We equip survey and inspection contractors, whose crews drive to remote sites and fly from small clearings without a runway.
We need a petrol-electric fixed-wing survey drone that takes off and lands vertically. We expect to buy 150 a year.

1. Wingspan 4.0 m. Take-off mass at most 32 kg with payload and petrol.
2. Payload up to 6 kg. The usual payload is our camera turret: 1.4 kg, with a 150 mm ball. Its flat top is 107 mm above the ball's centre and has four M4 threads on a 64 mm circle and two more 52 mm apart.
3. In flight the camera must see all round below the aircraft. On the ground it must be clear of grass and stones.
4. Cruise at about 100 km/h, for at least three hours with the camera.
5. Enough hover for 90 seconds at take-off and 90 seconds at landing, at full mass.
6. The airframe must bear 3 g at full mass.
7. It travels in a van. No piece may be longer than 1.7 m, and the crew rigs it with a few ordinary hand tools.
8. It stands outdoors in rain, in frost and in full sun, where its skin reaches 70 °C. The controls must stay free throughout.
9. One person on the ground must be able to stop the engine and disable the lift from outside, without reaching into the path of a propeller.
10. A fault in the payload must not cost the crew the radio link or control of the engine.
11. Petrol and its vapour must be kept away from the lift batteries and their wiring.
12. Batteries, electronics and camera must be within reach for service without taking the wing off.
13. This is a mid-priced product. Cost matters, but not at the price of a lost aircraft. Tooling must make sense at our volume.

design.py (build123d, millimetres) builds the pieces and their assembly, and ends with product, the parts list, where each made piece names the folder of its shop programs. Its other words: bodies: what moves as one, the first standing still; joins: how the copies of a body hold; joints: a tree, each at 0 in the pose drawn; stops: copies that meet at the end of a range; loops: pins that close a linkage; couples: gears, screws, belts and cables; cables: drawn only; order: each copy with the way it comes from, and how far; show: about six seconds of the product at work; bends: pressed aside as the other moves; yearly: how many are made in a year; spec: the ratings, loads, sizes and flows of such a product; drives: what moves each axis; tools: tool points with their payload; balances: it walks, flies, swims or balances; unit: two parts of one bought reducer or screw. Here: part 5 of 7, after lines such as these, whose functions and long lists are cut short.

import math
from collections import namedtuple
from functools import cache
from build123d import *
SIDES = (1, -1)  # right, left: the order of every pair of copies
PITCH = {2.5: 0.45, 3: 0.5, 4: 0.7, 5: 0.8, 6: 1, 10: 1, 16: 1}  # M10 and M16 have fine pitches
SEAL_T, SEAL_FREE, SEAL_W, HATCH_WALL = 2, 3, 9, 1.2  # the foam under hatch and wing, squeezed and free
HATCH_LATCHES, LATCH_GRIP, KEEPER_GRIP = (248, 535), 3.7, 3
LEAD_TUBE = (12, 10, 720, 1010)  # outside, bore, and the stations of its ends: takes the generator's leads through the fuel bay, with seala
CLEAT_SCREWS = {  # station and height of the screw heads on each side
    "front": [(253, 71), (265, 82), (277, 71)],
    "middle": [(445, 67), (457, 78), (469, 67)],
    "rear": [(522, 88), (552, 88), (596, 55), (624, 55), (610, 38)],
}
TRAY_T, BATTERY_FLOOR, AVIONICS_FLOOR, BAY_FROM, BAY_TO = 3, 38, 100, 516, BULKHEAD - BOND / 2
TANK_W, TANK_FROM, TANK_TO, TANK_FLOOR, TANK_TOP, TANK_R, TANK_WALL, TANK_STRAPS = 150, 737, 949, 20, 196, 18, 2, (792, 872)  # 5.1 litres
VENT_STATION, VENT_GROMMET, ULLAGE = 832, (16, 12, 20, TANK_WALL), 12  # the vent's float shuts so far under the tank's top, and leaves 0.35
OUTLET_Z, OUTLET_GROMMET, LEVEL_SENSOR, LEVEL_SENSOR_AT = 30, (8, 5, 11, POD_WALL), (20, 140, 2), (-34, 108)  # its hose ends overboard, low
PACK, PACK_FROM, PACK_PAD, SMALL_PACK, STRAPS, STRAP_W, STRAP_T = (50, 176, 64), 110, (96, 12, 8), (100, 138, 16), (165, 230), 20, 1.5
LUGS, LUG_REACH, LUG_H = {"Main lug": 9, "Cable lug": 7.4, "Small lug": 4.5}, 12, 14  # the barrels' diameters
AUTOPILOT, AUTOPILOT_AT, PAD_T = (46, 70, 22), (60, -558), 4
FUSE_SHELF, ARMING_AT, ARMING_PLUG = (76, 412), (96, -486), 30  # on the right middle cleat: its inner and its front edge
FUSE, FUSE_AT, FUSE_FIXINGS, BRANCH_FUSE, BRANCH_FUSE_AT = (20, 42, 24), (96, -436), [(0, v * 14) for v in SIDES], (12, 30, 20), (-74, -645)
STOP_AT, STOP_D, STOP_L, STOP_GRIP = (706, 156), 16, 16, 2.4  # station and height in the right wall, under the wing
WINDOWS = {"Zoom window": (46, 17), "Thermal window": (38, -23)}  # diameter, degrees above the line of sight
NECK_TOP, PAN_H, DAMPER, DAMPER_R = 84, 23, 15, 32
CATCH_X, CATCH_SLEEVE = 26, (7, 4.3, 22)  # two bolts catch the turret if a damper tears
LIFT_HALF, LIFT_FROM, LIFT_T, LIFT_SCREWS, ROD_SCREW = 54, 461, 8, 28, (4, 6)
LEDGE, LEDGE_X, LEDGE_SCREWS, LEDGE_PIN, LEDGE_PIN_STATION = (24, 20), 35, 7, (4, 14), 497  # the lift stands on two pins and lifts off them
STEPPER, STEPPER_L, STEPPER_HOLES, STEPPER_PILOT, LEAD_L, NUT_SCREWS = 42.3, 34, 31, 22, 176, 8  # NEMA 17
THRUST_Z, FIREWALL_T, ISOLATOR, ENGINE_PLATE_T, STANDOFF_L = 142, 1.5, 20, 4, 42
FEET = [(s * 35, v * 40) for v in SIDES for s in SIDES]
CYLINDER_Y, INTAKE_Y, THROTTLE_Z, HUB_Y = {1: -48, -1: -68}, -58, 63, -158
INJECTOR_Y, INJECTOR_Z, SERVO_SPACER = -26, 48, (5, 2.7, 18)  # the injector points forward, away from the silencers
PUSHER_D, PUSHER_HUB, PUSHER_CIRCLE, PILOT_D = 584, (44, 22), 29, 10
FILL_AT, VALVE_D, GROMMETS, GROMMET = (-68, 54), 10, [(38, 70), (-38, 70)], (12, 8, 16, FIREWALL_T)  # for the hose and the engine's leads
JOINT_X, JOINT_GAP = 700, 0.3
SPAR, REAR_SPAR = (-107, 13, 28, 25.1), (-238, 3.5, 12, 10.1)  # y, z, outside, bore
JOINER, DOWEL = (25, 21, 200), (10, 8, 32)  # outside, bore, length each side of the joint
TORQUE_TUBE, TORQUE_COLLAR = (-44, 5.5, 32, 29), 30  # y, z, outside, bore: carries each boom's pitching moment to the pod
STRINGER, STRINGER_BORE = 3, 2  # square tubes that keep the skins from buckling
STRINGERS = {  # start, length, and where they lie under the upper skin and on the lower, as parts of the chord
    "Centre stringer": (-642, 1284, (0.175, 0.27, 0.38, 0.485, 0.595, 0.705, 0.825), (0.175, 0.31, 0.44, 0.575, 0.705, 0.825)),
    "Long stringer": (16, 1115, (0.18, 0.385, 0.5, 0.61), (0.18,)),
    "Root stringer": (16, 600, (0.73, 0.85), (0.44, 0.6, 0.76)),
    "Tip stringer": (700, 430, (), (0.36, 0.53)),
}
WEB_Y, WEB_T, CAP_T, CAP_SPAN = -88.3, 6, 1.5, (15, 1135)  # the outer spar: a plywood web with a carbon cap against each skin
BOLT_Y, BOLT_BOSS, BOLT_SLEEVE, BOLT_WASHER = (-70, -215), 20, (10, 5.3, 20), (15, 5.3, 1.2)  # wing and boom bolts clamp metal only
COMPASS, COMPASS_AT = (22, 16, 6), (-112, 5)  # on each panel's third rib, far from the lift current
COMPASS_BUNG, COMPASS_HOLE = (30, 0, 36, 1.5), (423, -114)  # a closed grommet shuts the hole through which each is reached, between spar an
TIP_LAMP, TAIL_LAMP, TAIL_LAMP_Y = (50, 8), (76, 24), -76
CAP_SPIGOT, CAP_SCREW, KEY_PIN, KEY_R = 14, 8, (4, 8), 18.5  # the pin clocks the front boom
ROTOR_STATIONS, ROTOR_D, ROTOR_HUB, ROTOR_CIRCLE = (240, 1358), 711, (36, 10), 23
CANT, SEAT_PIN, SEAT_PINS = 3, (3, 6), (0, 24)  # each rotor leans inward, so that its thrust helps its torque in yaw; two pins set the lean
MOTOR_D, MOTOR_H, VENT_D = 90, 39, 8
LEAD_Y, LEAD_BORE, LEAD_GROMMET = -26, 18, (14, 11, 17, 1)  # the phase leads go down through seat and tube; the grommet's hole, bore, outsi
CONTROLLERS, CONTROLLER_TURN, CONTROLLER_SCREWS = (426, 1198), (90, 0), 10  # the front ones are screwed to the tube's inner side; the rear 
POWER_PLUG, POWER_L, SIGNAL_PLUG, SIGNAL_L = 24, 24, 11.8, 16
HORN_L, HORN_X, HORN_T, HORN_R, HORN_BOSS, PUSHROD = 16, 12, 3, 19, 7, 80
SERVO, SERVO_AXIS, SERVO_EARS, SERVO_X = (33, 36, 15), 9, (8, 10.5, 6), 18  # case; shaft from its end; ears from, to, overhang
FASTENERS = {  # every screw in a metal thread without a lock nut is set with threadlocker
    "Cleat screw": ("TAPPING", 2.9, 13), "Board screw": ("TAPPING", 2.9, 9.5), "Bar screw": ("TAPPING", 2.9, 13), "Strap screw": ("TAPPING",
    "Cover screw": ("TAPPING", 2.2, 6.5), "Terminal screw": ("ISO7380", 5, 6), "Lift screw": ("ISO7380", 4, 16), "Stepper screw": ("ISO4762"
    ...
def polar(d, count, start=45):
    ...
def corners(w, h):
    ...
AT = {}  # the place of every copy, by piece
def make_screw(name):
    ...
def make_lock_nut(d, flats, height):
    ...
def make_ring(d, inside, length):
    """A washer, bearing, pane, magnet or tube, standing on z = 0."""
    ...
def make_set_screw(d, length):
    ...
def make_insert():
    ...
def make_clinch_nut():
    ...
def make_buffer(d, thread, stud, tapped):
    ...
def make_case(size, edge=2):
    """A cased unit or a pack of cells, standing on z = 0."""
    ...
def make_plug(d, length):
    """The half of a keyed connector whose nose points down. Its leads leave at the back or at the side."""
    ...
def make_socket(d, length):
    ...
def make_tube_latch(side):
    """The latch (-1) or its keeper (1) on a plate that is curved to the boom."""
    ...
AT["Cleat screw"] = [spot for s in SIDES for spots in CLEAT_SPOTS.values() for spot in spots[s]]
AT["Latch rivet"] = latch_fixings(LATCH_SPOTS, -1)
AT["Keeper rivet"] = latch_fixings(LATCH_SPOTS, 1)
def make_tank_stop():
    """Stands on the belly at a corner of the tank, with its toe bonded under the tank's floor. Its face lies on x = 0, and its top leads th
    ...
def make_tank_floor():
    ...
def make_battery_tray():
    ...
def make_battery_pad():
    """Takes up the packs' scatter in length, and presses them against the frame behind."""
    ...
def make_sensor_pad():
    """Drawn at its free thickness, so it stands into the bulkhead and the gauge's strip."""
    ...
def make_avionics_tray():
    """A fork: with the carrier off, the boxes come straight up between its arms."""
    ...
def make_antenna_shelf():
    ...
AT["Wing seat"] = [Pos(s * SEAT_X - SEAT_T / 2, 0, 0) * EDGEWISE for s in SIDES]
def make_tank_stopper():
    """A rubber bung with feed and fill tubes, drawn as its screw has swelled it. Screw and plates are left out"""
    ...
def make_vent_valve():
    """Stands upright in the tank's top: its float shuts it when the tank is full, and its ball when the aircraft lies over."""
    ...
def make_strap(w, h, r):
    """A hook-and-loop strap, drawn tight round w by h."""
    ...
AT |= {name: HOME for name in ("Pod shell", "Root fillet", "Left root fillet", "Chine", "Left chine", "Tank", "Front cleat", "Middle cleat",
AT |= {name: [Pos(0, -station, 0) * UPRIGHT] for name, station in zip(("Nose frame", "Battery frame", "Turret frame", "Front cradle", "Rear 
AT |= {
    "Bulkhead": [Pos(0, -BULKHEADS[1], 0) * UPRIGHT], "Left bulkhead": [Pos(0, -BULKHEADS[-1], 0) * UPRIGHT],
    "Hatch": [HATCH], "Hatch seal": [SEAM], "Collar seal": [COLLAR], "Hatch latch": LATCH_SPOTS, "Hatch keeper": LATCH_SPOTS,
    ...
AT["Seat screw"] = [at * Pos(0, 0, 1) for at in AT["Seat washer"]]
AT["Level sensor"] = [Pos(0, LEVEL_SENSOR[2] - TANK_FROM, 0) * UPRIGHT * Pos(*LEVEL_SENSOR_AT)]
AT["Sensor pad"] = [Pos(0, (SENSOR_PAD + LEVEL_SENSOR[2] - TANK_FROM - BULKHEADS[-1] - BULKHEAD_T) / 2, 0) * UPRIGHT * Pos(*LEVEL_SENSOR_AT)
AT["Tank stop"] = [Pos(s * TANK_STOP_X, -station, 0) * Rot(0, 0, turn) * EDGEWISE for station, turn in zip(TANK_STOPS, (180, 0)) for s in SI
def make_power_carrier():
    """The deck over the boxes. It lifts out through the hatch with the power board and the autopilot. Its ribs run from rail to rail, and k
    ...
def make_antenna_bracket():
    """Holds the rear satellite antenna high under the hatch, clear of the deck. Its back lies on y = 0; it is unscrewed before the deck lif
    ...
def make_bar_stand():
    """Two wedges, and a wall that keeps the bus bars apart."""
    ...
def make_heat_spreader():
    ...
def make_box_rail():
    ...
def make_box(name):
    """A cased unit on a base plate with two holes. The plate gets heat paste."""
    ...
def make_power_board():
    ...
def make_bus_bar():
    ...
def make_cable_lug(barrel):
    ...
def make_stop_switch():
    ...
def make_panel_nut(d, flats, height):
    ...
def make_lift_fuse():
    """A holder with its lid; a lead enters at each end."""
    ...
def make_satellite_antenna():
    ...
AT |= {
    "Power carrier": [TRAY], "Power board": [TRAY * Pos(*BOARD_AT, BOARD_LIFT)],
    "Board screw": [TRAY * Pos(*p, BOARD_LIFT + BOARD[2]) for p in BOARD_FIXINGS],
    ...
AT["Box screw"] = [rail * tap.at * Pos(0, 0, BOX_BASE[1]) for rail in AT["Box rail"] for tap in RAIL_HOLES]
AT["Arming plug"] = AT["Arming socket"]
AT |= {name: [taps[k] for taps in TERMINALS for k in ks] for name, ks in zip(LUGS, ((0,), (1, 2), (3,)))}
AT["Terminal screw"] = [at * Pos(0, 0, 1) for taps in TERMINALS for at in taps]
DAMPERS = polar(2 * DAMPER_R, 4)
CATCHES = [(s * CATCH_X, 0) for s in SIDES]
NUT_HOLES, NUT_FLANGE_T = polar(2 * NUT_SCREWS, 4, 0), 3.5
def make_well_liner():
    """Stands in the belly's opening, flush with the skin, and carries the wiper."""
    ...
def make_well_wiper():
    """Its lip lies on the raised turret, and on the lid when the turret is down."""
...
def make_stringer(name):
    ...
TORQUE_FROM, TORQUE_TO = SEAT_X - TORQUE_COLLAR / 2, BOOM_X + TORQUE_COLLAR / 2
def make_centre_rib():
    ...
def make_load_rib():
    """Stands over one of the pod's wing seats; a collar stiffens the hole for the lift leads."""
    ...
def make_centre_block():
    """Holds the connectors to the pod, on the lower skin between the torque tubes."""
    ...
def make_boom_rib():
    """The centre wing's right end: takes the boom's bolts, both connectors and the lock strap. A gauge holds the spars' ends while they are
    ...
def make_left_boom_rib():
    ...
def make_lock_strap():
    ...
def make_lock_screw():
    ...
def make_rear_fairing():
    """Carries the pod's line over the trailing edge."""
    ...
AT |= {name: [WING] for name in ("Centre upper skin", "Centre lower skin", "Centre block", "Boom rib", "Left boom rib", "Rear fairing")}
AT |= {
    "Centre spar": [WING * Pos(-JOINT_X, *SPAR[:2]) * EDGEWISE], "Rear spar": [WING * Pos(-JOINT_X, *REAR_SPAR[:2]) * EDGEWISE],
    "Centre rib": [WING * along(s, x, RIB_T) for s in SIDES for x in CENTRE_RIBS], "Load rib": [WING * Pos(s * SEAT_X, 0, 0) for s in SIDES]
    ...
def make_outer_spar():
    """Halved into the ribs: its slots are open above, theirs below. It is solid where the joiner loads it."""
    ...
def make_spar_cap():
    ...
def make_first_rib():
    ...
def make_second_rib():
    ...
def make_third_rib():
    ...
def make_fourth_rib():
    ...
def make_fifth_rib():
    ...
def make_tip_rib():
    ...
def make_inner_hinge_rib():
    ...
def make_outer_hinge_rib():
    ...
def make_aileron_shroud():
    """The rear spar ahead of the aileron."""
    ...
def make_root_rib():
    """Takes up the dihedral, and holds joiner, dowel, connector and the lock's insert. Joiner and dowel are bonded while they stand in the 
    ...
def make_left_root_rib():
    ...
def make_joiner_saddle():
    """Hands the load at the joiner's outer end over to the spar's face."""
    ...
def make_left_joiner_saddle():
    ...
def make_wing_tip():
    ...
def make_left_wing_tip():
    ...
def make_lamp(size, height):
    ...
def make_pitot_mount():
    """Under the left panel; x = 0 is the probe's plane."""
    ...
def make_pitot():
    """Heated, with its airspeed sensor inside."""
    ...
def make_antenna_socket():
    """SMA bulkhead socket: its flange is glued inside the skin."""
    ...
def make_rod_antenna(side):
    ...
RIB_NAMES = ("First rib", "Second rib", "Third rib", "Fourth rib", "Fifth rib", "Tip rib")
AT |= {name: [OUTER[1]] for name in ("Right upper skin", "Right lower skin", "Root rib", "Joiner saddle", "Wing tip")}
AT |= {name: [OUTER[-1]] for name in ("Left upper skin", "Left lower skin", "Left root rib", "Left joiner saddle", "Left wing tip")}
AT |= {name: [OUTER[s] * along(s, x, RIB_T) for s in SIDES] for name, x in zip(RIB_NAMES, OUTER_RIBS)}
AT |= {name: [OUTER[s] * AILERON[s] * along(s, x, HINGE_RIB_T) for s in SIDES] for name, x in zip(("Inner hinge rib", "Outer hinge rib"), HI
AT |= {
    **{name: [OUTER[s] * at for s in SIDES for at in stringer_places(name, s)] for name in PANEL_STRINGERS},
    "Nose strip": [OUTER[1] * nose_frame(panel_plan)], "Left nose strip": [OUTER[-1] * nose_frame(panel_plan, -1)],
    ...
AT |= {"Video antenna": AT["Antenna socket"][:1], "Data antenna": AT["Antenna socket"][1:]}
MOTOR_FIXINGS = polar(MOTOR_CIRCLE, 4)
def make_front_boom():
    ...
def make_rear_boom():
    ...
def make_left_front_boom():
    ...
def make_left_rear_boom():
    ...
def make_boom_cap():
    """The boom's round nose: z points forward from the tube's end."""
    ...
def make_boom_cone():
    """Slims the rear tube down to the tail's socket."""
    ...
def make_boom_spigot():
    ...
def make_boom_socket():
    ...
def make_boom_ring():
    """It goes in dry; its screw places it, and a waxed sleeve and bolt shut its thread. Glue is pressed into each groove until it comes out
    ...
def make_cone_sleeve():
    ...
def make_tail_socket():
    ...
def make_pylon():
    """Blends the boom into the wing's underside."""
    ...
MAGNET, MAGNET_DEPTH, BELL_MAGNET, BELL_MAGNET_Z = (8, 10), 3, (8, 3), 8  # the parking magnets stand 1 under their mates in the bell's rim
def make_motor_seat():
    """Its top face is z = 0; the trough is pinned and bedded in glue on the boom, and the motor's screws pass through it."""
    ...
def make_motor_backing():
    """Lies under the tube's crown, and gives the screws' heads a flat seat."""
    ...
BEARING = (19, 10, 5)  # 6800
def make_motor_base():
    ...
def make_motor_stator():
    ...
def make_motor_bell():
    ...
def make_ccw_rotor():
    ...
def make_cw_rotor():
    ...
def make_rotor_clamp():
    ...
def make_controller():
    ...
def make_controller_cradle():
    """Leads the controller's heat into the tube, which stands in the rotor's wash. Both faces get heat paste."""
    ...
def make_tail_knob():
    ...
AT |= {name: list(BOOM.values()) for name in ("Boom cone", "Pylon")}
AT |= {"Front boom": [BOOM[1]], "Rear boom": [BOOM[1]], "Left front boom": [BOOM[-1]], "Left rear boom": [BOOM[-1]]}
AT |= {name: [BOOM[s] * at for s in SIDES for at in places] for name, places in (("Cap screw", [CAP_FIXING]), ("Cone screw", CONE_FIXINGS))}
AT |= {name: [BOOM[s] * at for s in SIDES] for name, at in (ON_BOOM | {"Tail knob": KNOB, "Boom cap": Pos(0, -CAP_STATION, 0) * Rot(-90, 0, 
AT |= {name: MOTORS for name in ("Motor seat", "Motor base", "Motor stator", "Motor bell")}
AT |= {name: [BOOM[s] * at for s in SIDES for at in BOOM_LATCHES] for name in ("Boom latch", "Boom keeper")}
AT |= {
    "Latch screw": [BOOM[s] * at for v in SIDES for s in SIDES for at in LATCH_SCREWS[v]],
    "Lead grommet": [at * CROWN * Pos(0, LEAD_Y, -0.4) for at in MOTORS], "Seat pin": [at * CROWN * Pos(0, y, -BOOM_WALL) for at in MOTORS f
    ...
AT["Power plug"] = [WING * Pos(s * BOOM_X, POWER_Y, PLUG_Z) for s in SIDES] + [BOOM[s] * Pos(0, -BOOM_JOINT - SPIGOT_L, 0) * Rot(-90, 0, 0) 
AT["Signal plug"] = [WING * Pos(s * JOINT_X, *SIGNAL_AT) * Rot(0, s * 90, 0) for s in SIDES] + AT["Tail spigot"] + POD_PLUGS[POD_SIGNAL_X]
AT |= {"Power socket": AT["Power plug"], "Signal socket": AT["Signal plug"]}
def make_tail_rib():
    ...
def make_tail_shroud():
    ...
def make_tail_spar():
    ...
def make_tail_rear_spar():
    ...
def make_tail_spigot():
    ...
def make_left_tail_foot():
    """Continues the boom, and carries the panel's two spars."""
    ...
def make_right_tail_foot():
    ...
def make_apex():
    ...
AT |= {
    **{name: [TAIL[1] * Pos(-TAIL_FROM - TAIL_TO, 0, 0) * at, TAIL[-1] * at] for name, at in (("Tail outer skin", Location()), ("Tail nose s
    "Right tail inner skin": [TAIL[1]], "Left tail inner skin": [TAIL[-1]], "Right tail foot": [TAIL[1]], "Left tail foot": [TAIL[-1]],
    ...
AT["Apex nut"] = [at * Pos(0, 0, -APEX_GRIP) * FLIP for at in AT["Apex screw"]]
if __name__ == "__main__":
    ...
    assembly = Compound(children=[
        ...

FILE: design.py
        *[at * make_battery_tray() for at in AT["Battery tray"]],  # Battery tray
        *[at * make_avionics_tray() for at in AT["Avionics tray"]],  # Avionics tray
        *[at * make_tank_floor() for at in AT["Tank floor"]],  # Tank floor
        *[at * make_antenna_shelf() for at in AT["Antenna shelf"]],  # Antenna shelf
        *[at * make_tank_stopper() for at in AT["Tank stopper"]],  # Tank stopper
        *[at * make_strap(TANK_W, TANK_TOP - TANK_FLOOR + TRAY_T, TANK_R) for at in AT["Tank strap"]],  # Tank strap
        *[at * make_case(PACK) for at in AT["Lift battery"]],  # Lift battery
        *[at * make_case(SMALL_PACK) for at in AT["Avionics battery"]],  # Avionics battery
        *[at * make_battery_pad() for at in AT["Battery pad"]],  # Battery pad
        *[at * make_strap(2 * PACK[0], TRAY_T + PACK[2] + SMALL_PACK[2], 0) for at in AT["Battery strap"]],  # Battery strap
        *[at * make_satellite_antenna() for at in AT["Satellite antenna"]],  # Satellite antenna
        *[at * make_power_carrier() for at in AT["Power carrier"]],  # Power carrier
        *[at * make_antenna_bracket() for at in AT["Antenna bracket"]],  # Antenna bracket
        *[at * make_screw("Bracket screw") for at in AT["Bracket screw"]],  # Bracket screw
        *[at * make_power_board() for at in AT["Power board"]],  # Power board
        *[at * make_screw("Board screw") for at in AT["Board screw"]],  # Board screw
        *[at * make_bus_bar() for at in AT["Bus bar"]],  # Bus bar
        *[at * make_bar_stand() for at in AT["Bar stand"]],  # Bar stand
        *[at * make_screw("Bar screw") for at in AT["Bar screw"]],  # Bar screw
        *[at * make_screw("Carrier screw") for at in AT["Carrier screw"]],  # Carrier screw
        *[at * make_lock_nut(3, 5.5, 4) for at in AT["Carrier nut"]],  # Carrier nut
        *[at * make_lift_fuse() for at in AT["Lift fuse"]],  # Lift fuse
        *[at * make_case(BRANCH_FUSE) for at in AT["Branch fuse"]],  # Branch fuse
        *[at * make_screw("Fuse screw") for at in AT["Fuse screw"]],  # Fuse screw
        *[at * make_case((*AUTOPILOT[:2], PAD_T)) for at in AT["Autopilot pad"]],  # Autopilot pad
        *[at * make_case(AUTOPILOT) for at in AT["Autopilot"]],  # Autopilot
        *[at * make_socket(ARMING_PLUG, POWER_L) for at in AT["Arming socket"]],  # Arming socket
        *[at * make_stop_switch() for at in AT["Stop switch"]],  # Stop switch
        *[at * make_panel_nut(STOP_D, 19, 2.5) for at in AT["Switch nut"]],  # Switch nut
        *[at * make_box("Computer") for at in AT["Computer"]],  # Computer
        *[at * make_box("Radio") for at in AT["Radio"]],  # Radio
        *[at * make_box("Engine controller") for at in AT["Engine controller"]],  # Engine controller
        *[at * make_plug(ARMING_PLUG, POWER_L) for at in AT["Arming plug"]],  # Arming plug
        *[at * make_heat_spreader() for at in AT["Heat spreader"]],  # Heat spreader
        *[at * make_box_rail() for at in AT["Box rail"]],  # Box rail
        *[at * make_screw("Box screw") for at in AT["Box screw"]],  # Box screw
        *[at * make_cable_lug(LUGS["Main lug"]) for at in AT["Main lug"]],  # Main lug
        *[at * make_cable_lug(LUGS["Cable lug"]) for at in AT["Cable lug"]],  # Cable lug
        *[at * make_cable_lug(LUGS["Small lug"]) for at in AT["Small lug"]],  # Small lug
        *[at * make_screw("Terminal screw") for at in AT["Terminal screw"]],  # Terminal screw
        *[at * make_well_liner() for at in AT["Well liner"]],  # Well liner
        *[at * make_well_wiper() for at in AT["Well wiper"]],  # Well wiper
        *[at * make_well_lid() for at in AT["Well lid"]],  # Well lid
        *[at * make_turret_ball() for at in AT["Turret ball"]],  # Turret ball
        *[at * make_turret_yoke() for at in AT["Turret yoke"]],  # Turret yoke
        *[at * make_turret_base() for at in AT["Turret base"]],  # Turret base
        *[at * make_ring(WINDOWS["Zoom window"][0], 0, 3) for at in AT["Zoom window"]],  # Zoom window
        *[at * make_ring(WINDOWS["Thermal window"][0], 0, 3) for at in AT["Thermal window"]],  # Thermal window
        *[at * make_buffer(DAMPER, 4, 10, 4) for at in AT["Damper"]],  # Damper
        *[at * make_screw("Damper screw") for at in AT["Damper screw"]],  # Damper screw
        *[at * make_carriage() for at in AT["Carriage"]],  # Carriage
        *[at * make_lift_plate() for at in AT["Lift plate"]],  # Lift plate
        *[at * make_guide_rod() for at in AT["Guide rod"]],  # Guide rod
        *[at * make_set_screw(*ROD_SCREW) for at in AT["Rod screw"]],  # Rod screw
        *[at * make_lift_ledge() for at in AT["Lift ledge"]],  # Lift ledge
        *[at * make_ring(LEDGE_PIN[0], 0, LEDGE_PIN[1]) for at in AT["Ledge pin"]],  # Ledge pin
        *[at * make_ball_bush() for at in AT["Ball bush"]],  # Ball bush
        *[at * make_screw("Bush screw") for at in AT["Bush screw"]],  # Bush screw
        *[at * make_lift_motor() for at in AT["Lift motor"]],  # Lift motor
        *[at * make_lead_screw() for at in AT["Lead screw"]],  # Lead screw
        *[at * make_lead_nut() for at in AT["Lead nut"]],  # Lead nut
        *[at * make_screw("Nut screw") for at in AT["Nut screw"]],  # Nut screw
        *[at * make_ring(*CATCH_SLEEVE) for at in AT["Catch sleeve"]],  # Catch sleeve
        *[at * make_ring(12, 4.3, 1) for at in AT["Catch washer"]],  # Catch washer
        *[at * make_screw("Catch screw") for at in AT["Catch screw"]],  # Catch screw
        *[at * make_screw("Stepper screw") for at in AT["Stepper screw"]],  # Stepper screw
        *[at * make_screw("Lift screw") for at in AT["Lift screw"]],  # Lift screw
        *[at * make_crankcase() for at in AT["Crankcase"]],  # Crankcase
        *[at * make_crankshaft() for at in AT["Crankshaft"]],  # Crankshaft
        *[at * make_throttle_body() for at in AT["Throttle body"]],  # Throttle body
        *[at * make_butterfly() for at in AT["Butterfly"]],  # Butterfly
        *[at * make_generator_stator() for at in AT["Generator stator"]],  # Generator stator
        *[at * make_generator_rotor() for at in AT["Generator rotor"]],  # Generator rotor
        *[at * make_firewall() for at in AT["Firewall"]],  # Firewall
        *[at * make_backing_frame() for at in AT["Backing frame"]],  # Backing frame
        *[at * make_engine_plate() for at in AT["Engine plate"]],  # Engine plate
        *[at * make_buffer(ISOLATOR, 6, 18, 6) for at in AT["Isolator"]],  # Isolator
        *[at * make_ring(12, 6.4, 1.6) for at in AT["Isolator washer"]],  # Isolator washer
        *[at * make_isolator_cup() for at in AT["Isolator cup"]],  # Isolator cup
        *[at * make_engine_standoff() for at in AT["Engine standoff"]],  # Engine standoff
        *[at * make_screw("Engine screw") for at in AT["Engine screw"]],  # Engine screw
        *[at * make_cylinder() for at in AT["Cylinder"]],  # Cylinder
        *[at * make_silencer() for at in AT["Silencer"]],  # Silencer
        *[at * make_air_filter() for at in AT["Air filter"]],  # Air filter
        *[at * make_pusher() for at in AT["Pusher"]],  # Pusher
        *[at * make_pusher_washer() for at in AT["Pusher washer"]],  # Pusher washer
        *[at * make_throttle_servo() for at in AT["Throttle servo"]],  # Throttle servo
        *[at * make_ring(*SERVO_SPACER) for at in AT["Servo spacer"]],  # Servo spacer
        *[at * make_servo_shaft() for at in AT["Throttle servo shaft"]],  # Throttle servo shaft
        *[at * make_screw("Servo screw") for at in AT["Servo screw"]],  # Servo screw
        *[at * make_throttle_coupling() for at in AT["Throttle coupling"]],  # Throttle coupling
        *[at * make_fuel_pump() for at in AT["Fuel pump"]],  # Fuel pump
        *[at * make_ignition() for at in AT["Ignition"]],  # Ignition
        *[at * make_valve() for at in AT["Fill valve"]],  # Fill valve
        *[at * make_vent_valve() for at in AT["Vent valve"]],  # Vent valve
        *[at * make_grommet(*VENT_GROMMET) for at in AT["Vent grommet"]],  # Vent grommet
        *[at * make_grommet(*OUTLET_GROMMET) for at in AT["Outlet grommet"]],  # Outlet grommet
        *[at * make_case(LEVEL_SENSOR) for at in AT["Level sensor"]],  # Level sensor
        *[at * make_sensor_pad() for at in AT["Sensor pad"]],  # Sensor pad
        *[at * make_tank_stop() for at in AT["Tank stop"]],  # Tank stop
        *[at * make_panel_nut(VALVE_D, 14, 3) for at in AT["Valve nut"]],  # Valve nut
        *[at * make_screw("Firewall screw") for at in AT["Firewall screw"]],  # Firewall screw
        *[at * make_clinch_nut() for at in AT["Firewall nut"]],  # Firewall nut
        *[at * make_screw("Apron screw") for at in AT["Apron screw"]],  # Apron screw
        *[at * make_ring(12, 4.3, 1) for at in AT["Apron washer"]],  # Apron washer
        *[at * make_lock_nut(4, 7, 5) for at in AT["Apron nut"]],  # Apron nut
        *[at * make_grommet(*GROMMET) for at in AT["Grommet"]],  # Grommet
        *[at * make_harness_bush() for at in AT["Harness bush"]],  # Harness bush
        *[at * make_ring(*LEAD_TUBE[:2], LEAD_TUBE[3] - LEAD_TUBE[2]) for at in AT["Lead tube"]],  # Lead tube
        *[at * make_plug_cap() for at in AT["Plug cap"]],  # Plug cap
        *[at * make_lock_nut(6, 10, 7) for at in AT["Isolator nut"]],  # Isolator nut
        *[at * make_screw("Isolator screw") for at in AT["Isolator screw"]],  # Isolator screw
        *[at * make_screw("Pusher screw") for at in AT["Pusher screw"]],  # Pusher screw
        *[at * make_set_screw(*SET_SCREW) for at in AT["Set screw"]],  # Set screw
        *[at * make_aileron() for at in AT["Aileron"]],  # Aileron
        *[at * make_ruddervator() for at in AT["Ruddervator"]],  # Ruddervator
        *[at * make_horn() for at in AT["Horn"]],  # Horn
        *[at * make_left_horn() for at in AT["Left horn"]],  # Left horn
        *[at * make_flap_tip() for at in AT["Flap tip"]],  # Flap tip
        *[at * make_servo_frame() for at in AT["Servo frame"]],  # Servo frame
        *[at * make_left_servo_frame() for at in AT["Left servo frame"]],  # Left servo frame
        *[at * make_servo() for at in AT["Servo"]],  # Servo
        *[at * make_screw("Lug screw") for at in AT["Lug screw"]],  # Lug screw
        *[at * make_servo_arm() for at in AT["Servo arm"]],  # Servo arm
        *[at * make_servo_cover() for at in AT["Servo cover"]],  # Servo cover
        *[at * make_screw("Cover screw") for at in AT["Cover screw"]],  # Cover screw
        *[at * make_pushrod() for at in AT["Pushrod"]],  # Pushrod
        *[at * make_link_pin(HORN_BOSS) for at in AT["Horn pin"]],  # Horn pin
        *[at * make_link_pin(HORN_T) for at in AT["Arm pin"]],  # Arm pin
        *[at * make_centre_upper_skin() for at in AT["Centre upper skin"]],  # Centre upper skin
        *[at * make_centre_lower_skin() for at in AT["Centre lower skin"]],  # Centre lower skin
        *[at * make_centre_block() for at in AT["Centre block"]],  # Centre block
        *[at * make_load_rib() for at in AT["Load rib"]],  # Load rib
        *[at * make_boom_rib() for at in AT["Boom rib"]],  # Boom rib
        *[at * make_left_boom_rib() for at in AT["Left boom rib"]],  # Left boom rib
        *[at * make_rear_fairing() for at in AT["Rear fairing"]],  # Rear fairing
        *[at * make_ring(*SPAR[2:], 2 * JOINT_X) for at in AT["Centre spar"]],  # Centre spar
        *[at * make_ring(*REAR_SPAR[2:], 2 * JOINT_X) for at in AT["Rear spar"]],  # Rear spar
        *[at * make_centre_rib() for at in AT["Centre rib"]],  # Centre rib
        *[at * make_ring(*TORQUE_TUBE[2:], TORQUE_TO - TORQUE_FROM) for at in AT["Torque tube"]],  # Torque tube
        *[at * make_stringer("Centre stringer") for at in AT["Centre stringer"]],  # Centre stringer
        *[at * make_centre_nose_strip() for at in AT["Centre nose strip"]],  # Centre nose strip
        *[at * make_centre_trailing_strip() for at in AT["Centre trailing strip"]],  # Centre trailing strip
        *[at * make_lock_strap() for at in AT["Lock strap"]],  # Lock strap
        *[at * make_screw("Strap screw") for at in AT["Strap screw"]],  # Strap screw
        *[at * make_lock_screw() for at in AT["Lock screw"]],  # Lock screw
        *[at * make_insert() for at in AT["Lock insert"]],  # Lock insert
        *[at * make_ring(*BOLT_SLEEVE) for at in AT["Bolt sleeve"]],  # Bolt sleeve
        *[at * make_ring(*BOLT_WASHER) for at in AT["Bolt washer"]],  # Bolt washer
        *[at * make_screw("Wing bolt") for at in AT["Wing bolt"]],  # Wing bolt
        *[at * make_screw("Front boom bolt") for at in AT["Front boom bolt"]],  # Front boom bolt
        *[at * make_screw("Rear boom bolt") for at in AT["Rear boom bolt"]],  # Rear boom bolt
        *[at * make_right_upper_skin() for at in AT["Right upper skin"]],  # Right upper skin
        *[at * make_right_lower_skin() for at in AT["Right lower skin"]],  # Right lower skin
        *[at * make_root_rib() for at in AT["Root rib"]],  # Root rib
        *[at * make_joiner_saddle() for at in AT["Joiner saddle"]],  # Joiner saddle
        *[at * make_wing_tip() for at in AT["Wing tip"]],  # Wing tip
        *[at * make_left_upper_skin() for at in AT["Left upper skin"]],  # Left upper skin
        *[at * make_left_lower_skin() for at in AT["Left lower skin"]],  # Left lower skin
        *[at * make_left_root_rib() for at in AT["Left root rib"]],  # Left root rib
        *[at * make_left_joiner_saddle() for at in AT["Left joiner saddle"]],  # Left joiner saddle
        *[at * make_left_wing_tip() for at in AT["Left wing tip"]],  # Left wing tip
        *[at * make_first_rib() for at in AT["First rib"]],  # First rib
        *[at * make_second_rib() for at in AT["Second rib"]],  # Second rib
        *[at * make_third_rib() for at in AT["Third rib"]],  # Third rib
        *[at * make_fourth_rib() for at in AT["Fourth rib"]],  # Fourth rib
        *[at * make_fifth_rib() for at in AT["Fifth rib"]],  # Fifth rib
        *[at * make_tip_rib() for at in AT["Tip rib"]],  # Tip rib
        *[at * make_inner_hinge_rib() for at in AT["Inner hinge rib"]],  # Inner hinge rib
        *[at * make_outer_hinge_rib() for at in AT["Outer hinge rib"]],  # Outer hinge rib
        *[at * make_outer_spar() for at in AT["Outer spar"]],  # Outer spar
        *[at * make_spar_cap() for at in AT["Spar cap"]],  # Spar cap
        *[at * make_stringer("Long stringer") for at in AT["Long stringer"]],  # Long stringer
        *[at * make_stringer("Root stringer") for at in AT["Root stringer"]],  # Root stringer
        *[at * make_stringer("Tip stringer") for at in AT["Tip stringer"]],  # Tip stringer
        *[at * make_nose_strip() for at in AT["Nose strip"]],  # Nose strip
        *[at * make_left_nose_strip() for at in AT["Left nose strip"]],  # Left nose strip
        *[at * make_trailing_strip() for at in AT["Trailing strip"]],  # Trailing strip
        *[at * make_case(COMPASS) for at in AT["Compass"]],  # Compass
        *[at * make_grommet(*COMPASS_BUNG) for at in AT["Compass bung"]],  # Compass bung
        *[at * make_aileron_shroud() for at in AT["Aileron shroud"]],  # Aileron shroud
        *[at * make_aileron_hinge() for at in AT["Aileron hinge"]],  # Aileron hinge
        *[at * make_ring(*JOINER[:2], 2 * JOINER[2]) for at in AT["Joiner"]],  # Joiner
        *[at * make_ring(*DOWEL[:2], 2 * DOWEL[2]) for at in AT["Dowel"]],  # Dowel
        *[at * make_lamp(TIP_LAMP, 10) for at in AT["Green lamp"]],  # Green lamp
        *[at * make_lamp(TIP_LAMP, 10) for at in AT["Red lamp"]],  # Red lamp
        *[at * make_pitot_mount() for at in AT["Pitot mount"]],  # Pitot mount
        *[at * make_pitot() for at in AT["Pitot"]],  # Pitot
        *[at * make_antenna_socket() for at in AT["Antenna socket"]],  # Antenna socket
        *[at * make_rod_antenna(1) for at in AT["Video antenna"]],  # Video antenna
        *[at * make_rod_antenna(-1) for at in AT["Data antenna"]],  # Data antenna
        *[at * make_front_boom() for at in AT["Front boom"]],  # Front boom
        *[at * make_rear_boom() for at in AT["Rear boom"]],  # Rear boom
        *[at * make_left_front_boom() for at in AT["Left front boom"]],  # Left front boom
        *[at * make_left_rear_boom() for at in AT["Left rear boom"]],  # Left rear boom
        *[at * make_boom_cone() for at in AT["Boom cone"]],  # Boom cone
        *[at * make_cone_sleeve() for at in AT["Cone sleeve"]],  # Cone sleeve
        *[at * make_screw("Cone screw") for at in AT["Cone screw"]],  # Cone screw
        *[at * make_pylon() for at in AT["Pylon"]],  # Pylon

        *[at * make_boom_spigot() for at in AT["Boom spigot"]],  # Boom spigot
        *[at * make_boom_socket() for at in AT["Boom socket"]],  # Boom socket
        *[at * make_boom_ring() for at in AT["Boom ring"]],  # Boom ring
        *[at * make_screw("Ring screw") for at in AT["Ring screw"]],  # Ring screw
        *[at * make_tail_socket() for at in AT["Tail socket"]],  # Tail socket
        *[at * make_tail_spigot() for at in AT["Tail spigot"]],  # Tail spigot
        *[at * make_tail_knob() for at in AT["Tail knob"]],  # Tail knob
        *[at * make_boom_cap() for at in AT["Boom cap"]],  # Boom cap
        *[at * make_screw("Cap screw") for at in AT["Cap screw"]],  # Cap screw
        *[at * make_ring(KEY_PIN[0], 0, KEY_PIN[1]) for at in AT["Key pin"]],  # Key pin
        *[at * make_motor_seat() for at in AT["Motor seat"]],  # Motor seat
        *[at * make_motor_backing() for at in AT["Motor backing"]],  # Motor backing
        *[at * make_ring(SEAT_PIN[0], 0, SEAT_PIN[1]) for at in AT["Seat pin"]],  # Seat pin
        *[at * make_motor_base() for at in AT["Motor base"]],  # Motor base
        *[at * make_motor_stator() for at in AT["Motor stator"]],  # Motor stator
        *[at * make_motor_bell() for at in AT["Motor bell"]],  # Motor bell
        *[at * make_ring(BELL_MAGNET[0], 0, BELL_MAGNET[1]) for at in AT["Bell magnet"]],  # Bell magnet
        *[at * make_tube_latch(-1) for at in AT["Boom latch"]],  # Boom latch
        *[at * make_tube_latch(1) for at in AT["Boom keeper"]],  # Boom keeper
        *[at * make_screw("Latch screw") for at in AT["Latch screw"]],  # Latch screw
        *[at * make_grommet(*LEAD_GROMMET) for at in AT["Lead grommet"]],  # Lead grommet
        *[at * make_ring(*BEARING) for at in AT["Motor bearing"]],  # Motor bearing
        *[at * make_screw("Motor screw") for at in AT["Motor screw"]],  # Motor screw
        *[at * make_ring(MAGNET[0], 0, MAGNET[1]) for at in AT["Parking magnet"]],  # Parking magnet
        *[at * make_cw_rotor() for at in AT["CW rotor"]],  # CW rotor
        *[at * make_ccw_rotor() for at in AT["CCW rotor"]],  # CCW rotor
        *[at * make_rotor_clamp() for at in AT["Rotor clamp"]],  # Rotor clamp
        *[at * make_screw("Rotor screw") for at in AT["Rotor screw"]],  # Rotor screw
        *[at * make_controller_cradle() for at in AT["Controller cradle"]],  # Controller cradle
        *[at * make_controller() for at in AT["Controller"]],  # Controller
        *[at * make_screw("Controller screw") for at in AT["Controller screw"]],  # Controller screw
        *[at * make_plug(POWER_PLUG, POWER_L) for at in AT["Power plug"]],  # Power plug
        *[at * make_socket(POWER_PLUG, POWER_L) for at in AT["Power socket"]],  # Power socket
        *[at * make_plug(SIGNAL_PLUG, SIGNAL_L) for at in AT["Signal plug"]],  # Signal plug
        *[at * make_socket(SIGNAL_PLUG, SIGNAL_L) for at in AT["Signal socket"]],  # Signal socket
        *[at * make_tail_outer_skin() for at in AT["Tail outer skin"]],  # Tail outer skin
        *[at * make_right_tail_inner_skin() for at in AT["Right tail inner skin"]],  # Right tail inner skin
        *[at * make_left_tail_inner_skin() for at in AT["Left tail inner skin"]],  # Left tail inner skin
        *[at * make_tail_nose_strip() for at in AT["Tail nose strip"]],  # Tail nose strip
        *[at * make_right_tail_foot() for at in AT["Right tail foot"]],  # Right tail foot
        *[at * make_left_tail_foot() for at in AT["Left tail foot"]],  # Left tail foot
        *[at * make_tail_rib() for at in AT["Tail rib"]],  # Tail rib
        *[at * make_tail_shroud() for at in AT["Tail shroud"]],  # Tail shroud
        *[at * make_tail_hinge() for at in AT["Tail hinge"]],  # Tail hinge
        *[at * make_tail_spar() for at in AT["Tail spar"]],  # Tail spar
        *[at * make_tail_rear_spar() for at in AT["Tail rear spar"]],  # Tail rear spar
        *[at * make_apex() for at in AT["Apex"]],  # Apex
        *[at * make_lamp(TAIL_LAMP, 9) for at in AT["Tail lamp"]],  # Tail lamp
        *[at * make_screw("Apex screw") for at in AT["Apex screw"]],  # Apex screw
        *[at * make_lock_nut(3, 5.5, 4) for at in AT["Apex nut"]],  # Apex nut
    ])

# ================================================================ pieces

COPIES = {name: [f"{name}-{k + 1}" for k in range(len(places))] for name, places in AT.items()}
PLACE = {copy: at for name in AT for copy, at in zip(COPIES[name], AT[name])}
SHELL, PAINT = "#d6dae2 plastic", "#d6dae2 paint"
HANDED = {1: lambda name: name, -1: lambda name: f"Left {name.lower()}"}
OUTER_RIB_NAMES = (*RIB_NAMES, "Inner hinge rib", "Outer hinge rib")
CLEATS = {s: [HANDED[s](f"{which.capitalize()} cleat") for which in CLEAT_SCREWS] for s in SIDES}


def every(*names):
    return [copy for name in names for copy in COPIES[name]]


def on(side, *names):
    return [copy for copy in every(*names) if PLACE[copy].position.X * side > 0]


def near(place, *names, count=1):
    """Of each piece, the copies nearest to a place or to another copy."""
    centre = PLACE.get(place, place).position if isinstance(place, str) else place.position
    return [copy for name in names for copy in sorted(COPIES[name], key=lambda c: (PLACE[c].position - centre).length)[:count]]


def xyz(frame, x=0, y=0, z=0):
    return [round(v, 3) for v in (frame * Pos(x, y, z)).position]


def way(frame, x=0, y=0, z=0):
    return [round(v, 5) for v in (frame * Pos(x, y, z)).position - frame.position]


def made(material, finish, *names):
    return {name: {"folder": name.lower().replace(" ", "_"), "material": material, "finish": finish} for name in names}


def unit(title, **parts):
    """A bought unit: (material, finish, grams, threads) for each of its pieces."""
    return {name.replace("_", " "): {"bought": title, "material": material, "finish": finish, "grams": grams, **({"threads": threads[0]} if threads else {})} for name, (material, finish, grams, *threads) in parts.items()}


def thread(d, start, end, male=False, pitch=None):
    return {"male": male, "d": d, "pitch": pitch or PITCH[d], "from": list(start), "to": list(end)}


def tapped(d, points, z0, z1):
    return [thread(d, (*p, z0), (*p, z1)) for p in points]


ALU, STEEL, STAINLESS, CARBON = "aluminium 6061-T6", "steel C45", "stainless steel 304", "carbon fibre"
BRIGHT, BLACK, DARK = "aluminium", "black plastic", "dark grey paint"
SMA = 6.35, 0.706  # 1/4-36 UNS
PIECES = {
    **made("PA6", PAINT, "Pod shell"),
    **made("PA6-GF30", PAINT, "Boom cone"),
    **made("HDPE", "white plastic", "Tank"),
    **made("PC", PAINT, "Hatch", "Aileron", "Ruddervator"),
    **made("plywood", PAINT, "Centre upper skin", "Centre lower skin", "Right upper skin", "Left upper skin", "Right lower skin", "Left lower skin", "Tail outer skin", "Right tail inner skin", "Left tail inner skin"),
    **made("spruce", PAINT, "Centre nose strip", "Nose strip", "Left nose strip", "Tail nose strip"),
    **made("spruce", "spruce", "Centre trailing strip", "Trailing strip"),
    **made("PA12", PAINT, "Rear fairing", "Root fillet", "Left root fillet", "Chine", "Left chine", "Root rib", "Left root rib", "Wing tip", "Left wing tip", "Pitot mount", "Pylon", "Boom cap", "Right tail foot", "Left tail foot", "Apex", "Horn", "Left horn", "Flap tip"),
    **made("PA12", "white plastic", *CLEATS[1], *CLEATS[-1], "Well liner", "Well lid", "Power carrier", "Bar stand", "Servo frame", "Left servo frame", "Centre block", "Load rib", "Boom rib", "Left boom rib", "Joiner saddle", "Left joiner saddle"),
    **made("plywood", "plywood", "Nose frame", "Battery frame", "Turret frame", "Front cradle", "Rear cradle", "Bulkhead", "Left bulkhead", "Backing frame", "Tank floor", "Battery tray", "Avionics tray", "Antenna shelf", "Centre rib", "Outer spar", *OUTER_RIB_NAMES, "Aileron shroud", "Tail rib", "Tail shroud"),
    **made("rubber EPDM", "black rubber", "Skid", "Well wiper"),
    **made("foam", "#70747a rubber", "Hatch seal", "Collar seal", "Battery pad"),  # closed-cell NBR foam, which bears petrol
    **made(ALU, BRIGHT, "Wing seat", "Engine plate", "Engine standoff", "Pusher washer", "Carriage", "Lift plate", "Lift ledge", "Heat spreader", "Box rail", "Boom spigot", "Boom socket", "Boom ring", "Cone sleeve", "Tail socket", "Tail spigot", "Tail spar", "Tail rear spar", "Rotor clamp", "Aileron hinge", "Tail hinge"),
    **made("aluminium 6063-T6", BRIGHT, "Controller cradle", "Motor backing"),
    **made(ALU, "#202124 paint", "Firewall"),
    **made(ALU, "#c0281e paint", "Isolator cup"),
    **made(ALU, PAINT, "Front boom", "Rear boom", "Left front boom", "Left rear boom", "Motor seat", "Servo cover"),
    **made(STAINLESS, "stainless steel", "Lock strap"),
    **made("hardened shaft steel", "steel", "Guide rod"),
    **made("copper", "copper", "Bus bar"),
    **made("FR4", "green plastic", "Power board"),
    **made("PA12", "white plastic", "Antenna bracket", "Tank stop"),
    **made("foam", "#70747a rubber", "Sensor pad"),  # the softest closed-cell NBR foam, about 14 kPa at a quarter's squeeze
    **{name: {"bought": f"{standard} {'M' * (standard != 'TAPPING')}{d}x{length}"} for name, (standard, d, length) in FASTENERS.items()},
    **{name: {"bought": title} for name, title in {
        "Latch rivet": f"RIVET 2.5x{LATCH_GRIP}", "Keeper rivet": f"RIVET 2.5x{KEEPER_GRIP}",  # closed-end rivets, set wet with sealant
        "Isolator washer": "ISO7089 M6", "Isolator nut": "ISO7040 M6",
        "Apex nut": "ISO10511 M3", "Set screw": "ISO4026 M3x5", "Rod screw": "ISO4026 M4x6", "Lock insert": "INSERT M4x6", "Parking magnet": "MAGNET 8x10",
        "Key pin": "ISO2338 4x8", "Seat pin": "ISO2338 3x6", "Ledge pin": "ISO2338 4x14", "Carrier nut": "ISO10511 M3", "Firewall nut": "CLINCH M3", "Apron nut": "ISO10511 M4"}.items()},
    **unit("flat toggle latch 50 x 15 with sprung bail, stainless, 250 N", Hatch_latch=(STAINLESS, "stainless steel", 8)),
    **unit("toggle latch 53 x 26 with sprung bail and a base curved for 60 tube, stainless, 250 N", Boom_latch=(STAINLESS, "stainless steel", 12)),
    **unit("latch keeper 13 x 12, stainless, 250 N", Hatch_keeper=(STAINLESS, "stainless steel", 2)),
    **unit("latch keeper 27 x 26, curved for 60 tube, stainless, 250 N", Boom_keeper=(STAINLESS, "stainless steel", 6)),
    **unit(f"self-adhesive closed-cell NBR foam tape {SEAL_W} x {SEAL_FREE} x 340", Wing_seal=("foam", "#70747a rubber", 1)),
    **unit("knurled thumb screw M4 x 8.5 with locking patch", Tail_knob=("PA6", BLACK, 5, [thread(4, (0, 0, 0), (0, 0, -8.5), True)])),
    **unit("slotted coin screw M4 x 7 with locking patch", Lock_screw=(STAINLESS, "stainless steel", 5, [thread(4, (0, 0, 0), (0, 0, -7), True)])),
    **{name: {"bought": f"hook-and-loop strap {STRAP_W} x {length}", "material": "fabric", "finish": "black fabric", "grams": grams, "flexible": True} for name, length, grams in (("Tank strap", 700, 12), ("Battery strap", 420, 7))},
    **unit("telescopic carbon tube 28 x 25.1 x 1400, rolled on a ground mandrel", Centre_spar=(CARBON, BLACK, 262)),
    **unit("telescopic carbon tube 12 x 10.1 x 1400, rolled on a ground mandrel", Rear_spar=(CARBON, BLACK, 72)),
    **unit("carbon tube 25 x 21 x 400, ground to h8", Joiner=(CARBON, BLACK, 90)),
    **unit("carbon tube 10 x 8 x 64, ground to h8", Dowel=(CARBON, BLACK, 3)),
    **unit(f"carbon torsion tube 32 x 29 x {TORQUE_TO - TORQUE_FROM:g}, wound at 45 degrees", Torque_tube=(CARBON, BLACK, 130)),
    **{name: {"bought": f"square carbon tube {STRINGER} x {STRINGER} x {length}, bore {STRINGER_BORE}", "material": CARBON, "finish": BLACK, "grams": round(0.0091 * length, 1)} for name, (_, length, *_) in STRINGERS.items()},
    **unit(f"pultruded carbon strip {WEB_T} x {CAP_T} x {CAP_SPAN[1] - CAP_SPAN[0]}", Spar_cap=(CARBON, BLACK, 15.6)),
    **unit("aluminium round spacer M5 x 20, plain, outside 10", Bolt_sleeve=(ALU, BRIGHT, 3)),
    **unit("large or penny washer ISO7093 M5, 15 x 1.2, zinc steel", Bolt_washer=(STEEL, "zinc steel", 1.5)),
    # Lift
    **unit("brushless outrunner motor 90 x 39, 160 rpm/V, 44 V 70 A, three leads of 12 AWG under its base, two parking magnets in its rim", Motor_base=(ALU, "#202124 paint", 52, tapped(4, MOTOR_FIXINGS, 0, 7)), Motor_stator=("copper", "copper", 255), Motor_bearing=(STEEL, "steel", 5),
           Motor_bell=(ALU, "#202124 paint", 165, tapped(3, polar(ROTOR_CIRCLE, 4), MOTOR_H, MOTOR_H - 7)), Bell_magnet=(STEEL, "steel", 1.1)),
    **unit("carbon propeller 28 x 9.2, clockwise", CW_rotor=(CARBON, BLACK, 92)),
    **unit("carbon propeller 28 x 9.2, anticlockwise", CCW_rotor=(CARBON, BLACK, 92)),
    **unit("potted sensorless speed controller 52 V 80 A, 120 A peak, with braking, cooled through its base", Controller=(ALU, DARK, 105, tapped(3, [(0, v * CONTROLLER_SCREWS) for v in SIDES], 0, 7))),
    **unit("lithium-polymer pack 6S 22.2 V 10 Ah 25 C, with protection and thermistor", Lift_battery=("PVC", "#2b3a55 plastic", 1250)),
    **unit("lithium-polymer pack 4S 14.8 V 6 Ah, with protection and thermistor", Avionics_battery=("PVC", "#2b3a55 plastic", 490)),
    **unit("slow bolt-down fuse 58 V 125 A in a lidded holder", Lift_fuse=("PA6", BLACK, 45, tapped(3, FUSE_FIXINGS, 0, 6))),
    **unit("blade fuse 58 V 10 A in a sealed in-line holder", Branch_fuse=("PA6", BLACK, 10)),
    **unit("anti-spark loop plug 30, two 8 mm contacts, 60 V 150 A, 250 A peak", Arming_plug=("PA6", "#c0281e plastic", 34)),
    **unit("anti-spark socket 30, two 8 mm contacts, 60 V 150 A, 250 A peak", Arming_socket=("PA6", BLACK, 28)),
    **unit("keyed plug 24, two louvred 6 mm contacts 60 V 90 A, 180 A peak, and 10 contacts 5 A", Power_plug=("PA6", BLACK, 26)),
    **unit("keyed socket 24, two louvred 6 mm contacts 60 V 90 A, 180 A peak, and 10 contacts 5 A", Power_socket=("PA6", BLACK, 20)),
    **unit("keyed plug 12, 8 contacts 5 A and 1 coaxial", Signal_plug=("PA6", BLACK, 4)),
    **unit("keyed socket 12, 8 contacts 5 A and 1 coaxial", Signal_socket=("PA6", BLACK, 4)),
    **unit("angled cable lug M5, 16 mm2", Main_lug=("copper", "tin", 7)),
    **unit("angled cable lug M5, 10 mm2", Cable_lug=("copper", "tin", 5)),
    **unit("angled cable lug M5, 2.5 mm2", Small_lug=("copper", "tin", 2)),
    # Engine
    **unit("petrol engine 70 cc, injected opposed twin two-stroke, 4 kW at 7500 rpm, with silencers and 300 W starter motor and generator with Hall sensors",
           Crankcase=(ALU, BRIGHT, 520, [thread(5, (x, 0, z), (x, -9, z)) for x, z in FEET]), Cylinder=(ALU, BRIGHT, 340), Plug_cap=(STAINLESS, "steel", 45), Silencer=(ALU, BRIGHT, 130),
           Crankshaft=(STEEL, "steel", 470, [thread(5, (x, HUB_Y, z), (x, HUB_Y + 12, z)) for x, z in polar(PUSHER_CIRCLE, 4)]),
           Throttle_body=(ALU, BRIGHT, 95), Butterfly=(STEEL, "steel", 14), Air_filter=(ALU, DARK, 35), Generator_stator=("copper", "copper", 190), Generator_rotor=(STEEL, DARK, 130)),
    **unit("beech pusher propeller 23 x 12", Pusher=("beech", "#202124 paint", 140)),
    **unit("chloroprene rubber buffer mount 20 x 20 M6, stud 18 mm and tapped hole", Isolator=("rubber", "black rubber", 19, [thread(6, (0, 0, 0), (0, 0, -18), True), thread(6, (0, 0, ISOLATOR), (0, 0, ISOLATOR - 6))])),
    **unit("petrol pump 12 V 1 A, 3 bar, with filter and regulator", Fuel_pump=(ALU, BRIGHT, 120)),
    **unit("twin ignition module 12 V 1 A", Ignition=(ALU, BRIGHT, 70)),
    **unit("engine controller 15 V 5 A, with 12 V outputs, 16.4 V 15 A charging regulator and a 44 V starter stage that holds the crank at a set angle", Engine_controller=(ALU, DARK, 110)),
    **unit("expanding petrol-proof tank stopper 24 with two tubes", Tank_stopper=("rubber NBR", "black rubber", 12)),
    **unit("self-closing fill valve M10 x 1", Fill_valve=(ALU, BRIGHT, 5, [thread(VALVE_D, (0, 0, 0), (0, 0, -10), True)])),
    **unit("fill-limit and roll-over vent valve for a 12 mm grommet, with 0.1 bar relief and a side tail", Vent_valve=("acetal (POM)", BLACK, 6)),
    **unit("petrol-proof rubber grommet for a 16 mm hole, 16 x 12, 2 mm panel", Vent_grommet=("rubber NBR", "black rubber", 1)),
    **unit("petrol-proof rubber grommet for an 8 mm hole, 8 x 5, 2 mm panel", Outlet_grommet=("rubber NBR", "black rubber", 0.3)),
    **unit("capacitive level sensor strip 140 x 20 x 2, 5 V, foil in pliant rubber, shielded at its back", Level_sensor=("rubber NBR", "black rubber", 9)),
    **unit("thin panel nut M10x1, hexagon 14, 3 thick, brass", Valve_nut=("brass C360", "brass", 2, [thread(VALVE_D, (0, 0, 0), (0, 0, 3))])),
    **unit("rubber grommet for a 12 mm hole, 12 x 8, 1.5 mm panel", Grommet=("rubber NBR", "black rubber", 1)),
    **unit("flanged rubber cable bush 12 x 8 x 10", Harness_bush=("rubber NBR", "black rubber", 1)),
    **unit("aluminium tube 12 x 10 x 290", Lead_tube=(ALU, BRIGHT, 27)),
    **unit("rubber grommet for a 14 mm hole, 14 x 11, 1 mm panel", Lead_grommet=("rubber EPDM", "black rubber", 1)),
    **unit("flexible beam coupling 16 x 30, bores 6 and 6", Throttle_coupling=(ALU, BRIGHT, 12, [thread(SET_SCREW[0], (0, COUPLING_D / 2, z), (0, SHAFT_D / 2, z)) for z in COUPLING_SCREWS])),
    **unit("aluminium spacer M2.5 x 18, outside 5", Servo_spacer=(ALU, BRIGHT, 0.7)),
    # Controls
    **unit("digital wing servo 36 x 15 with flat lugs and tapped arm, 9 to 18 V 1.5 A, 2.4 N m, steel gears", Servo=(ALU, DARK, 38),
           Servo_arm=(ALU, BRIGHT, 4, [thread(2.5, (HORN_X - SERVO_X, 0, -HORN_R), (HORN_X - SERVO_X + HORN_T, 0, -HORN_R))])),
    **unit("digital servo 36 x 15, 9 to 18 V 1.5 A, 2.4 N m, steel gears", Throttle_servo=(ALU, DARK, 38), Throttle_servo_shaft=(STEEL, "steel", 3)),
    **unit("pushrod M3 with two ball eyes, 80 between centres", Pushrod=(STAINLESS, "stainless steel", 5)),
    **unit("hardened shoulder screw 3 x 3.3, thread-forming 2.5 x 7", Horn_pin=(STEEL, "zinc steel", 0.7, [thread(2.5, (0, 0, 0), (0, 0, -HORN_BOSS), True, -PITCH[2.5])])),
    **unit("hardened shoulder screw 3 x 3.3, M2.5 x 3", Arm_pin=(STEEL, "zinc steel", 0.6, [thread(2.5, (0, 0, 0), (0, 0, -HORN_T), True)])),
    # Turret
    **unit("camera turret 150 with pan and tilt motors, encoders and slip ring, 30 x zoom and thermal cameras, 15 V 2 A", Turret_base=(ALU, DARK, 190, tapped(4, DAMPERS + CATCHES, PAN_H, PAN_H - 11)), Turret_yoke=(ALU, PAINT, 380),
           Turret_ball=(ALU, PAINT, 780), Zoom_window=("glass", "#10141c plastic", 12), Thermal_window=("glass", "#10141c plastic", 18)),
    **unit("rubber buffer mount 15 x 15 M4, stud 10 mm and tapped hole", Damper=("rubber", "black rubber", 7, [thread(4, (0, 0, 0), (0, 0, -10), True), thread(4, (0, 0, DAMPER), (0, 0, DAMPER - 4))])),
    **unit(f"lead screw stepper motor 17 x 34, Tr8 x 2, {LEAD_L} long, with tapped flange nut and stall-sensing driver 15 V 1.7 A", Lift_motor=(STEEL, DARK, 220, tapped(3, corners(STEPPER_HOLES, STEPPER_HOLES), 0, -4.5)), Lead_screw=(STEEL, "steel", 58),
           Lead_nut=("brass C360", "brass", 14, tapped(3, NUT_HOLES, 0, -NUT_FLANGE_T))),
    **unit("aluminium spacer M4 x 22, outside 7", Catch_sleeve=(ALU, BRIGHT, 1.4)),
    **unit("large or penny washer ISO7093 M4, 12 x 1, zinc steel", Catch_washer=(STEEL, "zinc steel", 0.8), Seat_washer=(STEEL, "zinc steel", 0.8), Apron_washer=(STEEL, "zinc steel", 0.8)),
    **unit("flanged linear ball bush LMF10UU", Ball_bush=(STEEL, "steel", 72)),
    # Avionics
    **unit("autopilot 5 V 1 A, with inertial sensors, two satellite receivers and battery monitor", Autopilot=(ALU, DARK, 95)),
    **unit("adhesive damping pad 46 x 70 x 4", Autopilot_pad=("foam", "black rubber", 3)),
    **unit("graphics computer 15 V 1.5 A, with heat sink, fan and two payload ports", Computer=(ALU, DARK, 190)),
    **unit("data and video radio 5 V 1.5 A", Radio=(ALU, DARK, 85)),
    **unit("satellite antenna 48, 5 V", Satellite_antenna=("ABS", BLACK, 32)),
    **unit("potted compass with CAN bus, 5 to 9 V", Compass=("ABS", BLACK, 4)),
    **unit("closed rubber grommet for a 30 mm hole, 1 mm panel", Compass_bung=("rubber EPDM", "black rubber", 5)),
    **unit("sealed two-pole latching push switch M16 x 1, 24 V 10 A", Stop_switch=(STAINLESS, "stainless steel", 12, [thread(STOP_D, (0, 0, 0), (0, 0, -STOP_L), True)])),
    **unit("thin panel nut M16x1, hexagon 19, 2.5 thick, brass", Switch_nut=("brass C360", "brass", 3, [thread(STOP_D, (0, 0, 0), (0, 0, 2.5))])),
    **unit("heated pitot probe 8 x 300 with airspeed sensor, 8 V 1 A", Pitot=(CARBON, BLACK, 28)),
    **unit("SMA bulkhead socket", Antenna_socket=("brass C360", "brass", 4, [thread(SMA[0], (0, 0, -1), (0, 0, -7), True, SMA[1])])),
    **unit("rod antenna 1.4 GHz, SMA", Video_antenna=("ABS", SHELL, 20, [thread(SMA[0], (0, 0, -0.5), (0, 0, -8), False, SMA[1])])),
    **unit("rod antenna 900 MHz, SMA", Data_antenna=("ABS", BLACK, 18, [thread(SMA[0], (0, 0, -0.5), (0, 0, -8), False, SMA[1])])),
    **unit("green navigation lamp 8 V 1 W", Green_lamp=("PC", "#9fc4ad plastic", 5)),
    **unit("red navigation lamp 8 V 1 W", Red_lamp=("PC", "#d9a0a4 plastic", 5)),
    **unit("red beacon lamp 8 V 2 W", Tail_lamp=("PC", "#e0868f plastic", 14)),
}

# ================================================================ what is fast to what


def join(how, copies, *hosts):
    return [[copy, host, how] for copy in copies for host in hosts]


def join_near(how, name, *hosts):
    return [[copy, host, how] for copy in COPIES[name] for host in near(copy, *hosts)]


def bond_stringers(name, copies, skins, ribs):
    """Each to its skin, and to the ribs that it crosses; skins are the lower and the upper, and each rib has its x and the part of the chord where it begins."""
    start, length, upper, lower = STRINGERS[name]
    crossed = lambda u: [rib for rib, x, front in ribs if start < x < start + length and u > front]
    return [[copy, host, "glue"] for k, (copy, u) in enumerate(zip(copies, upper + lower)) for host in (skins[k < len(upper)], *crossed(u))]


POD = "Pod shell-1"
CENTRE_SKINS, CRADLES = every("Centre lower skin", "Centre upper skin"), every("Front cradle", "Rear cradle")
PANEL_SKINS = {s: every(*(f"{SIDE_NAME[s].capitalize()} {face} skin" for face in ("lower", "upper"))) for s in SIDES}
TAIL_SKINS = {s: [*every(f"{SIDE_NAME[s].capitalize()} tail inner skin"), COPIES["Tail outer skin"][k]] for k, s in enumerate(SIDES)}
FRAMES_OF = [near(at, HANDED[f.hand]("Servo frame"))[0] for f, at in zip(SURFACES, BAY_AT)]
HORNS_OF = [near(f.hinge, HANDED[f.hand]("Horn"))[0] for f in SURFACES]
FLAPS_OF = every("Aileron", "Ruddervator")
BOOM_RIBS = every("Boom rib", "Left boom rib")
TUBES = {s: every(HANDED[s]("Front boom"), HANDED[s]("Rear boom")) for s in SIDES}
JOINS = [
    *join("glue", [*every("Nose frame", "Battery frame", "Turret frame", "Backing frame", "Skid", "Chine", "Left chine", "Root fillet", "Left root fillet", "Hatch seal", "Collar seal", "Wing seal", "Well liner", "Heat spreader"), *CRADLES], POD),
    ["Well wiper-1", "Well liner-1", "glue"], ["Well lid-1", "Carriage-1", "glue"], *join("press", every("Firewall nut"), "Firewall-1"), *join("press", ["Vent grommet-1"], "Tank-1", "Vent valve-1"),
    *join("glue", every("Bulkhead", "Left bulkhead"), POD), *join("glue", every("Left bulkhead", "Avionics tray"), "Bulkhead-1"), *join("glue", every("Harness bush", "Sensor pad"), "Left bulkhead-1"), *join("glue", every("Lead tube"), "Left bulkhead-1", "Firewall-1"),
    *join("glue", every("Box rail"), "Heat spreader-1"),  # with heat-conducting epoxy
    ["Level sensor-1", "Sensor pad-1", "glue"], *join("glue", every("Tank stop"), POD, "Tank floor-1"),
    *join("glue", every("Tank floor"), *CRADLES), *join("glue", every("Battery tray"), "Nose frame-1", "Battery frame-1"),
    *[[f"{cleat}-1", host, "glue"] for s in SIDES for cleat, carried in zip(CLEATS[s], ("Battery frame-1", "Turret frame-1", "Avionics tray-1")) for host in (POD, carried)],
    ["Turret frame-1", "Avionics tray-1", "glue"], ["Battery pad-1", "Nose frame-1", "glue"], *join("glue", every("Carrier nut"), "Avionics tray-1"),
    ["Antenna shelf-1", "Nose frame-1", "glue"], ["Satellite antenna-1", "Antenna shelf-1", "glue"], ["Satellite antenna-2", "Antenna bracket-1", "glue"], ["Autopilot pad-1", "Power carrier-1", "glue"],
    ["Arming socket-1", "Middle cleat-1", "glue"], ["Autopilot-1", "Autopilot pad-1", "glue"], ["Branch fuse-1", "Avionics tray-1", "glue"],
    ["Arming plug-1", "Arming socket-1", "press"], *[[f"{kind} socket-{n}", f"{kind} plug-{n}", "press"] for kind in ("Power", "Signal") for n in (5, 6)],  # plugged by hand, and held by their own latches
    ["Tank stopper-1", "Tank-1", "press"],  # slid in slack and then swelled by its screw
    *join("glue", every("Tank strap"), "Tank floor-1"),
    *join("tie", every("Tank strap"), "Tank-1"), *join("tie", every("Battery strap"), "Battery tray-1", "Avionics battery-1"),  # shut by hook and loop
    *join_near("press", "Ledge pin", "Lift ledge"), *join_near("press", "Seat pin", "Motor seat"),
    *join("glue", every("Centre rib", "Load rib", "Boom rib", "Left boom rib"), "Centre spar-1", "Rear spar-1", *CENTRE_SKINS),
    *bond_stringers("Centre stringer", COPIES["Centre stringer"], CENTRE_SKINS, [(rib, 0, 0) for rib in every("Load rib", "Centre rib") + BOOM_RIBS]), *join("glue", every("Centre nose strip", "Centre trailing strip"), *CENTRE_SKINS),
    ["Rear fairing-1", "Centre upper skin-1", "glue"], *join("glue", [*COPIES["Power plug"][4:], *COPIES["Signal plug"][4:], CENTRE_SKINS[0]], "Centre block-1"),
    *[[copy, rib, "glue"] for s, rib in zip(SIDES, every("Load rib")) for copy in (*on(s, "Bolt sleeve")[:2], *on(s, "Torque tube"))],
    *join_near("glue", "Parking magnet", "Motor seat"), *[[flap, end, "glue"] for flap, *ends in zip(FLAPS_OF, HORNS_OF, COPIES["Flap tip"]) for end in ends], ["Tail lamp-1", "Apex-1", "glue"],
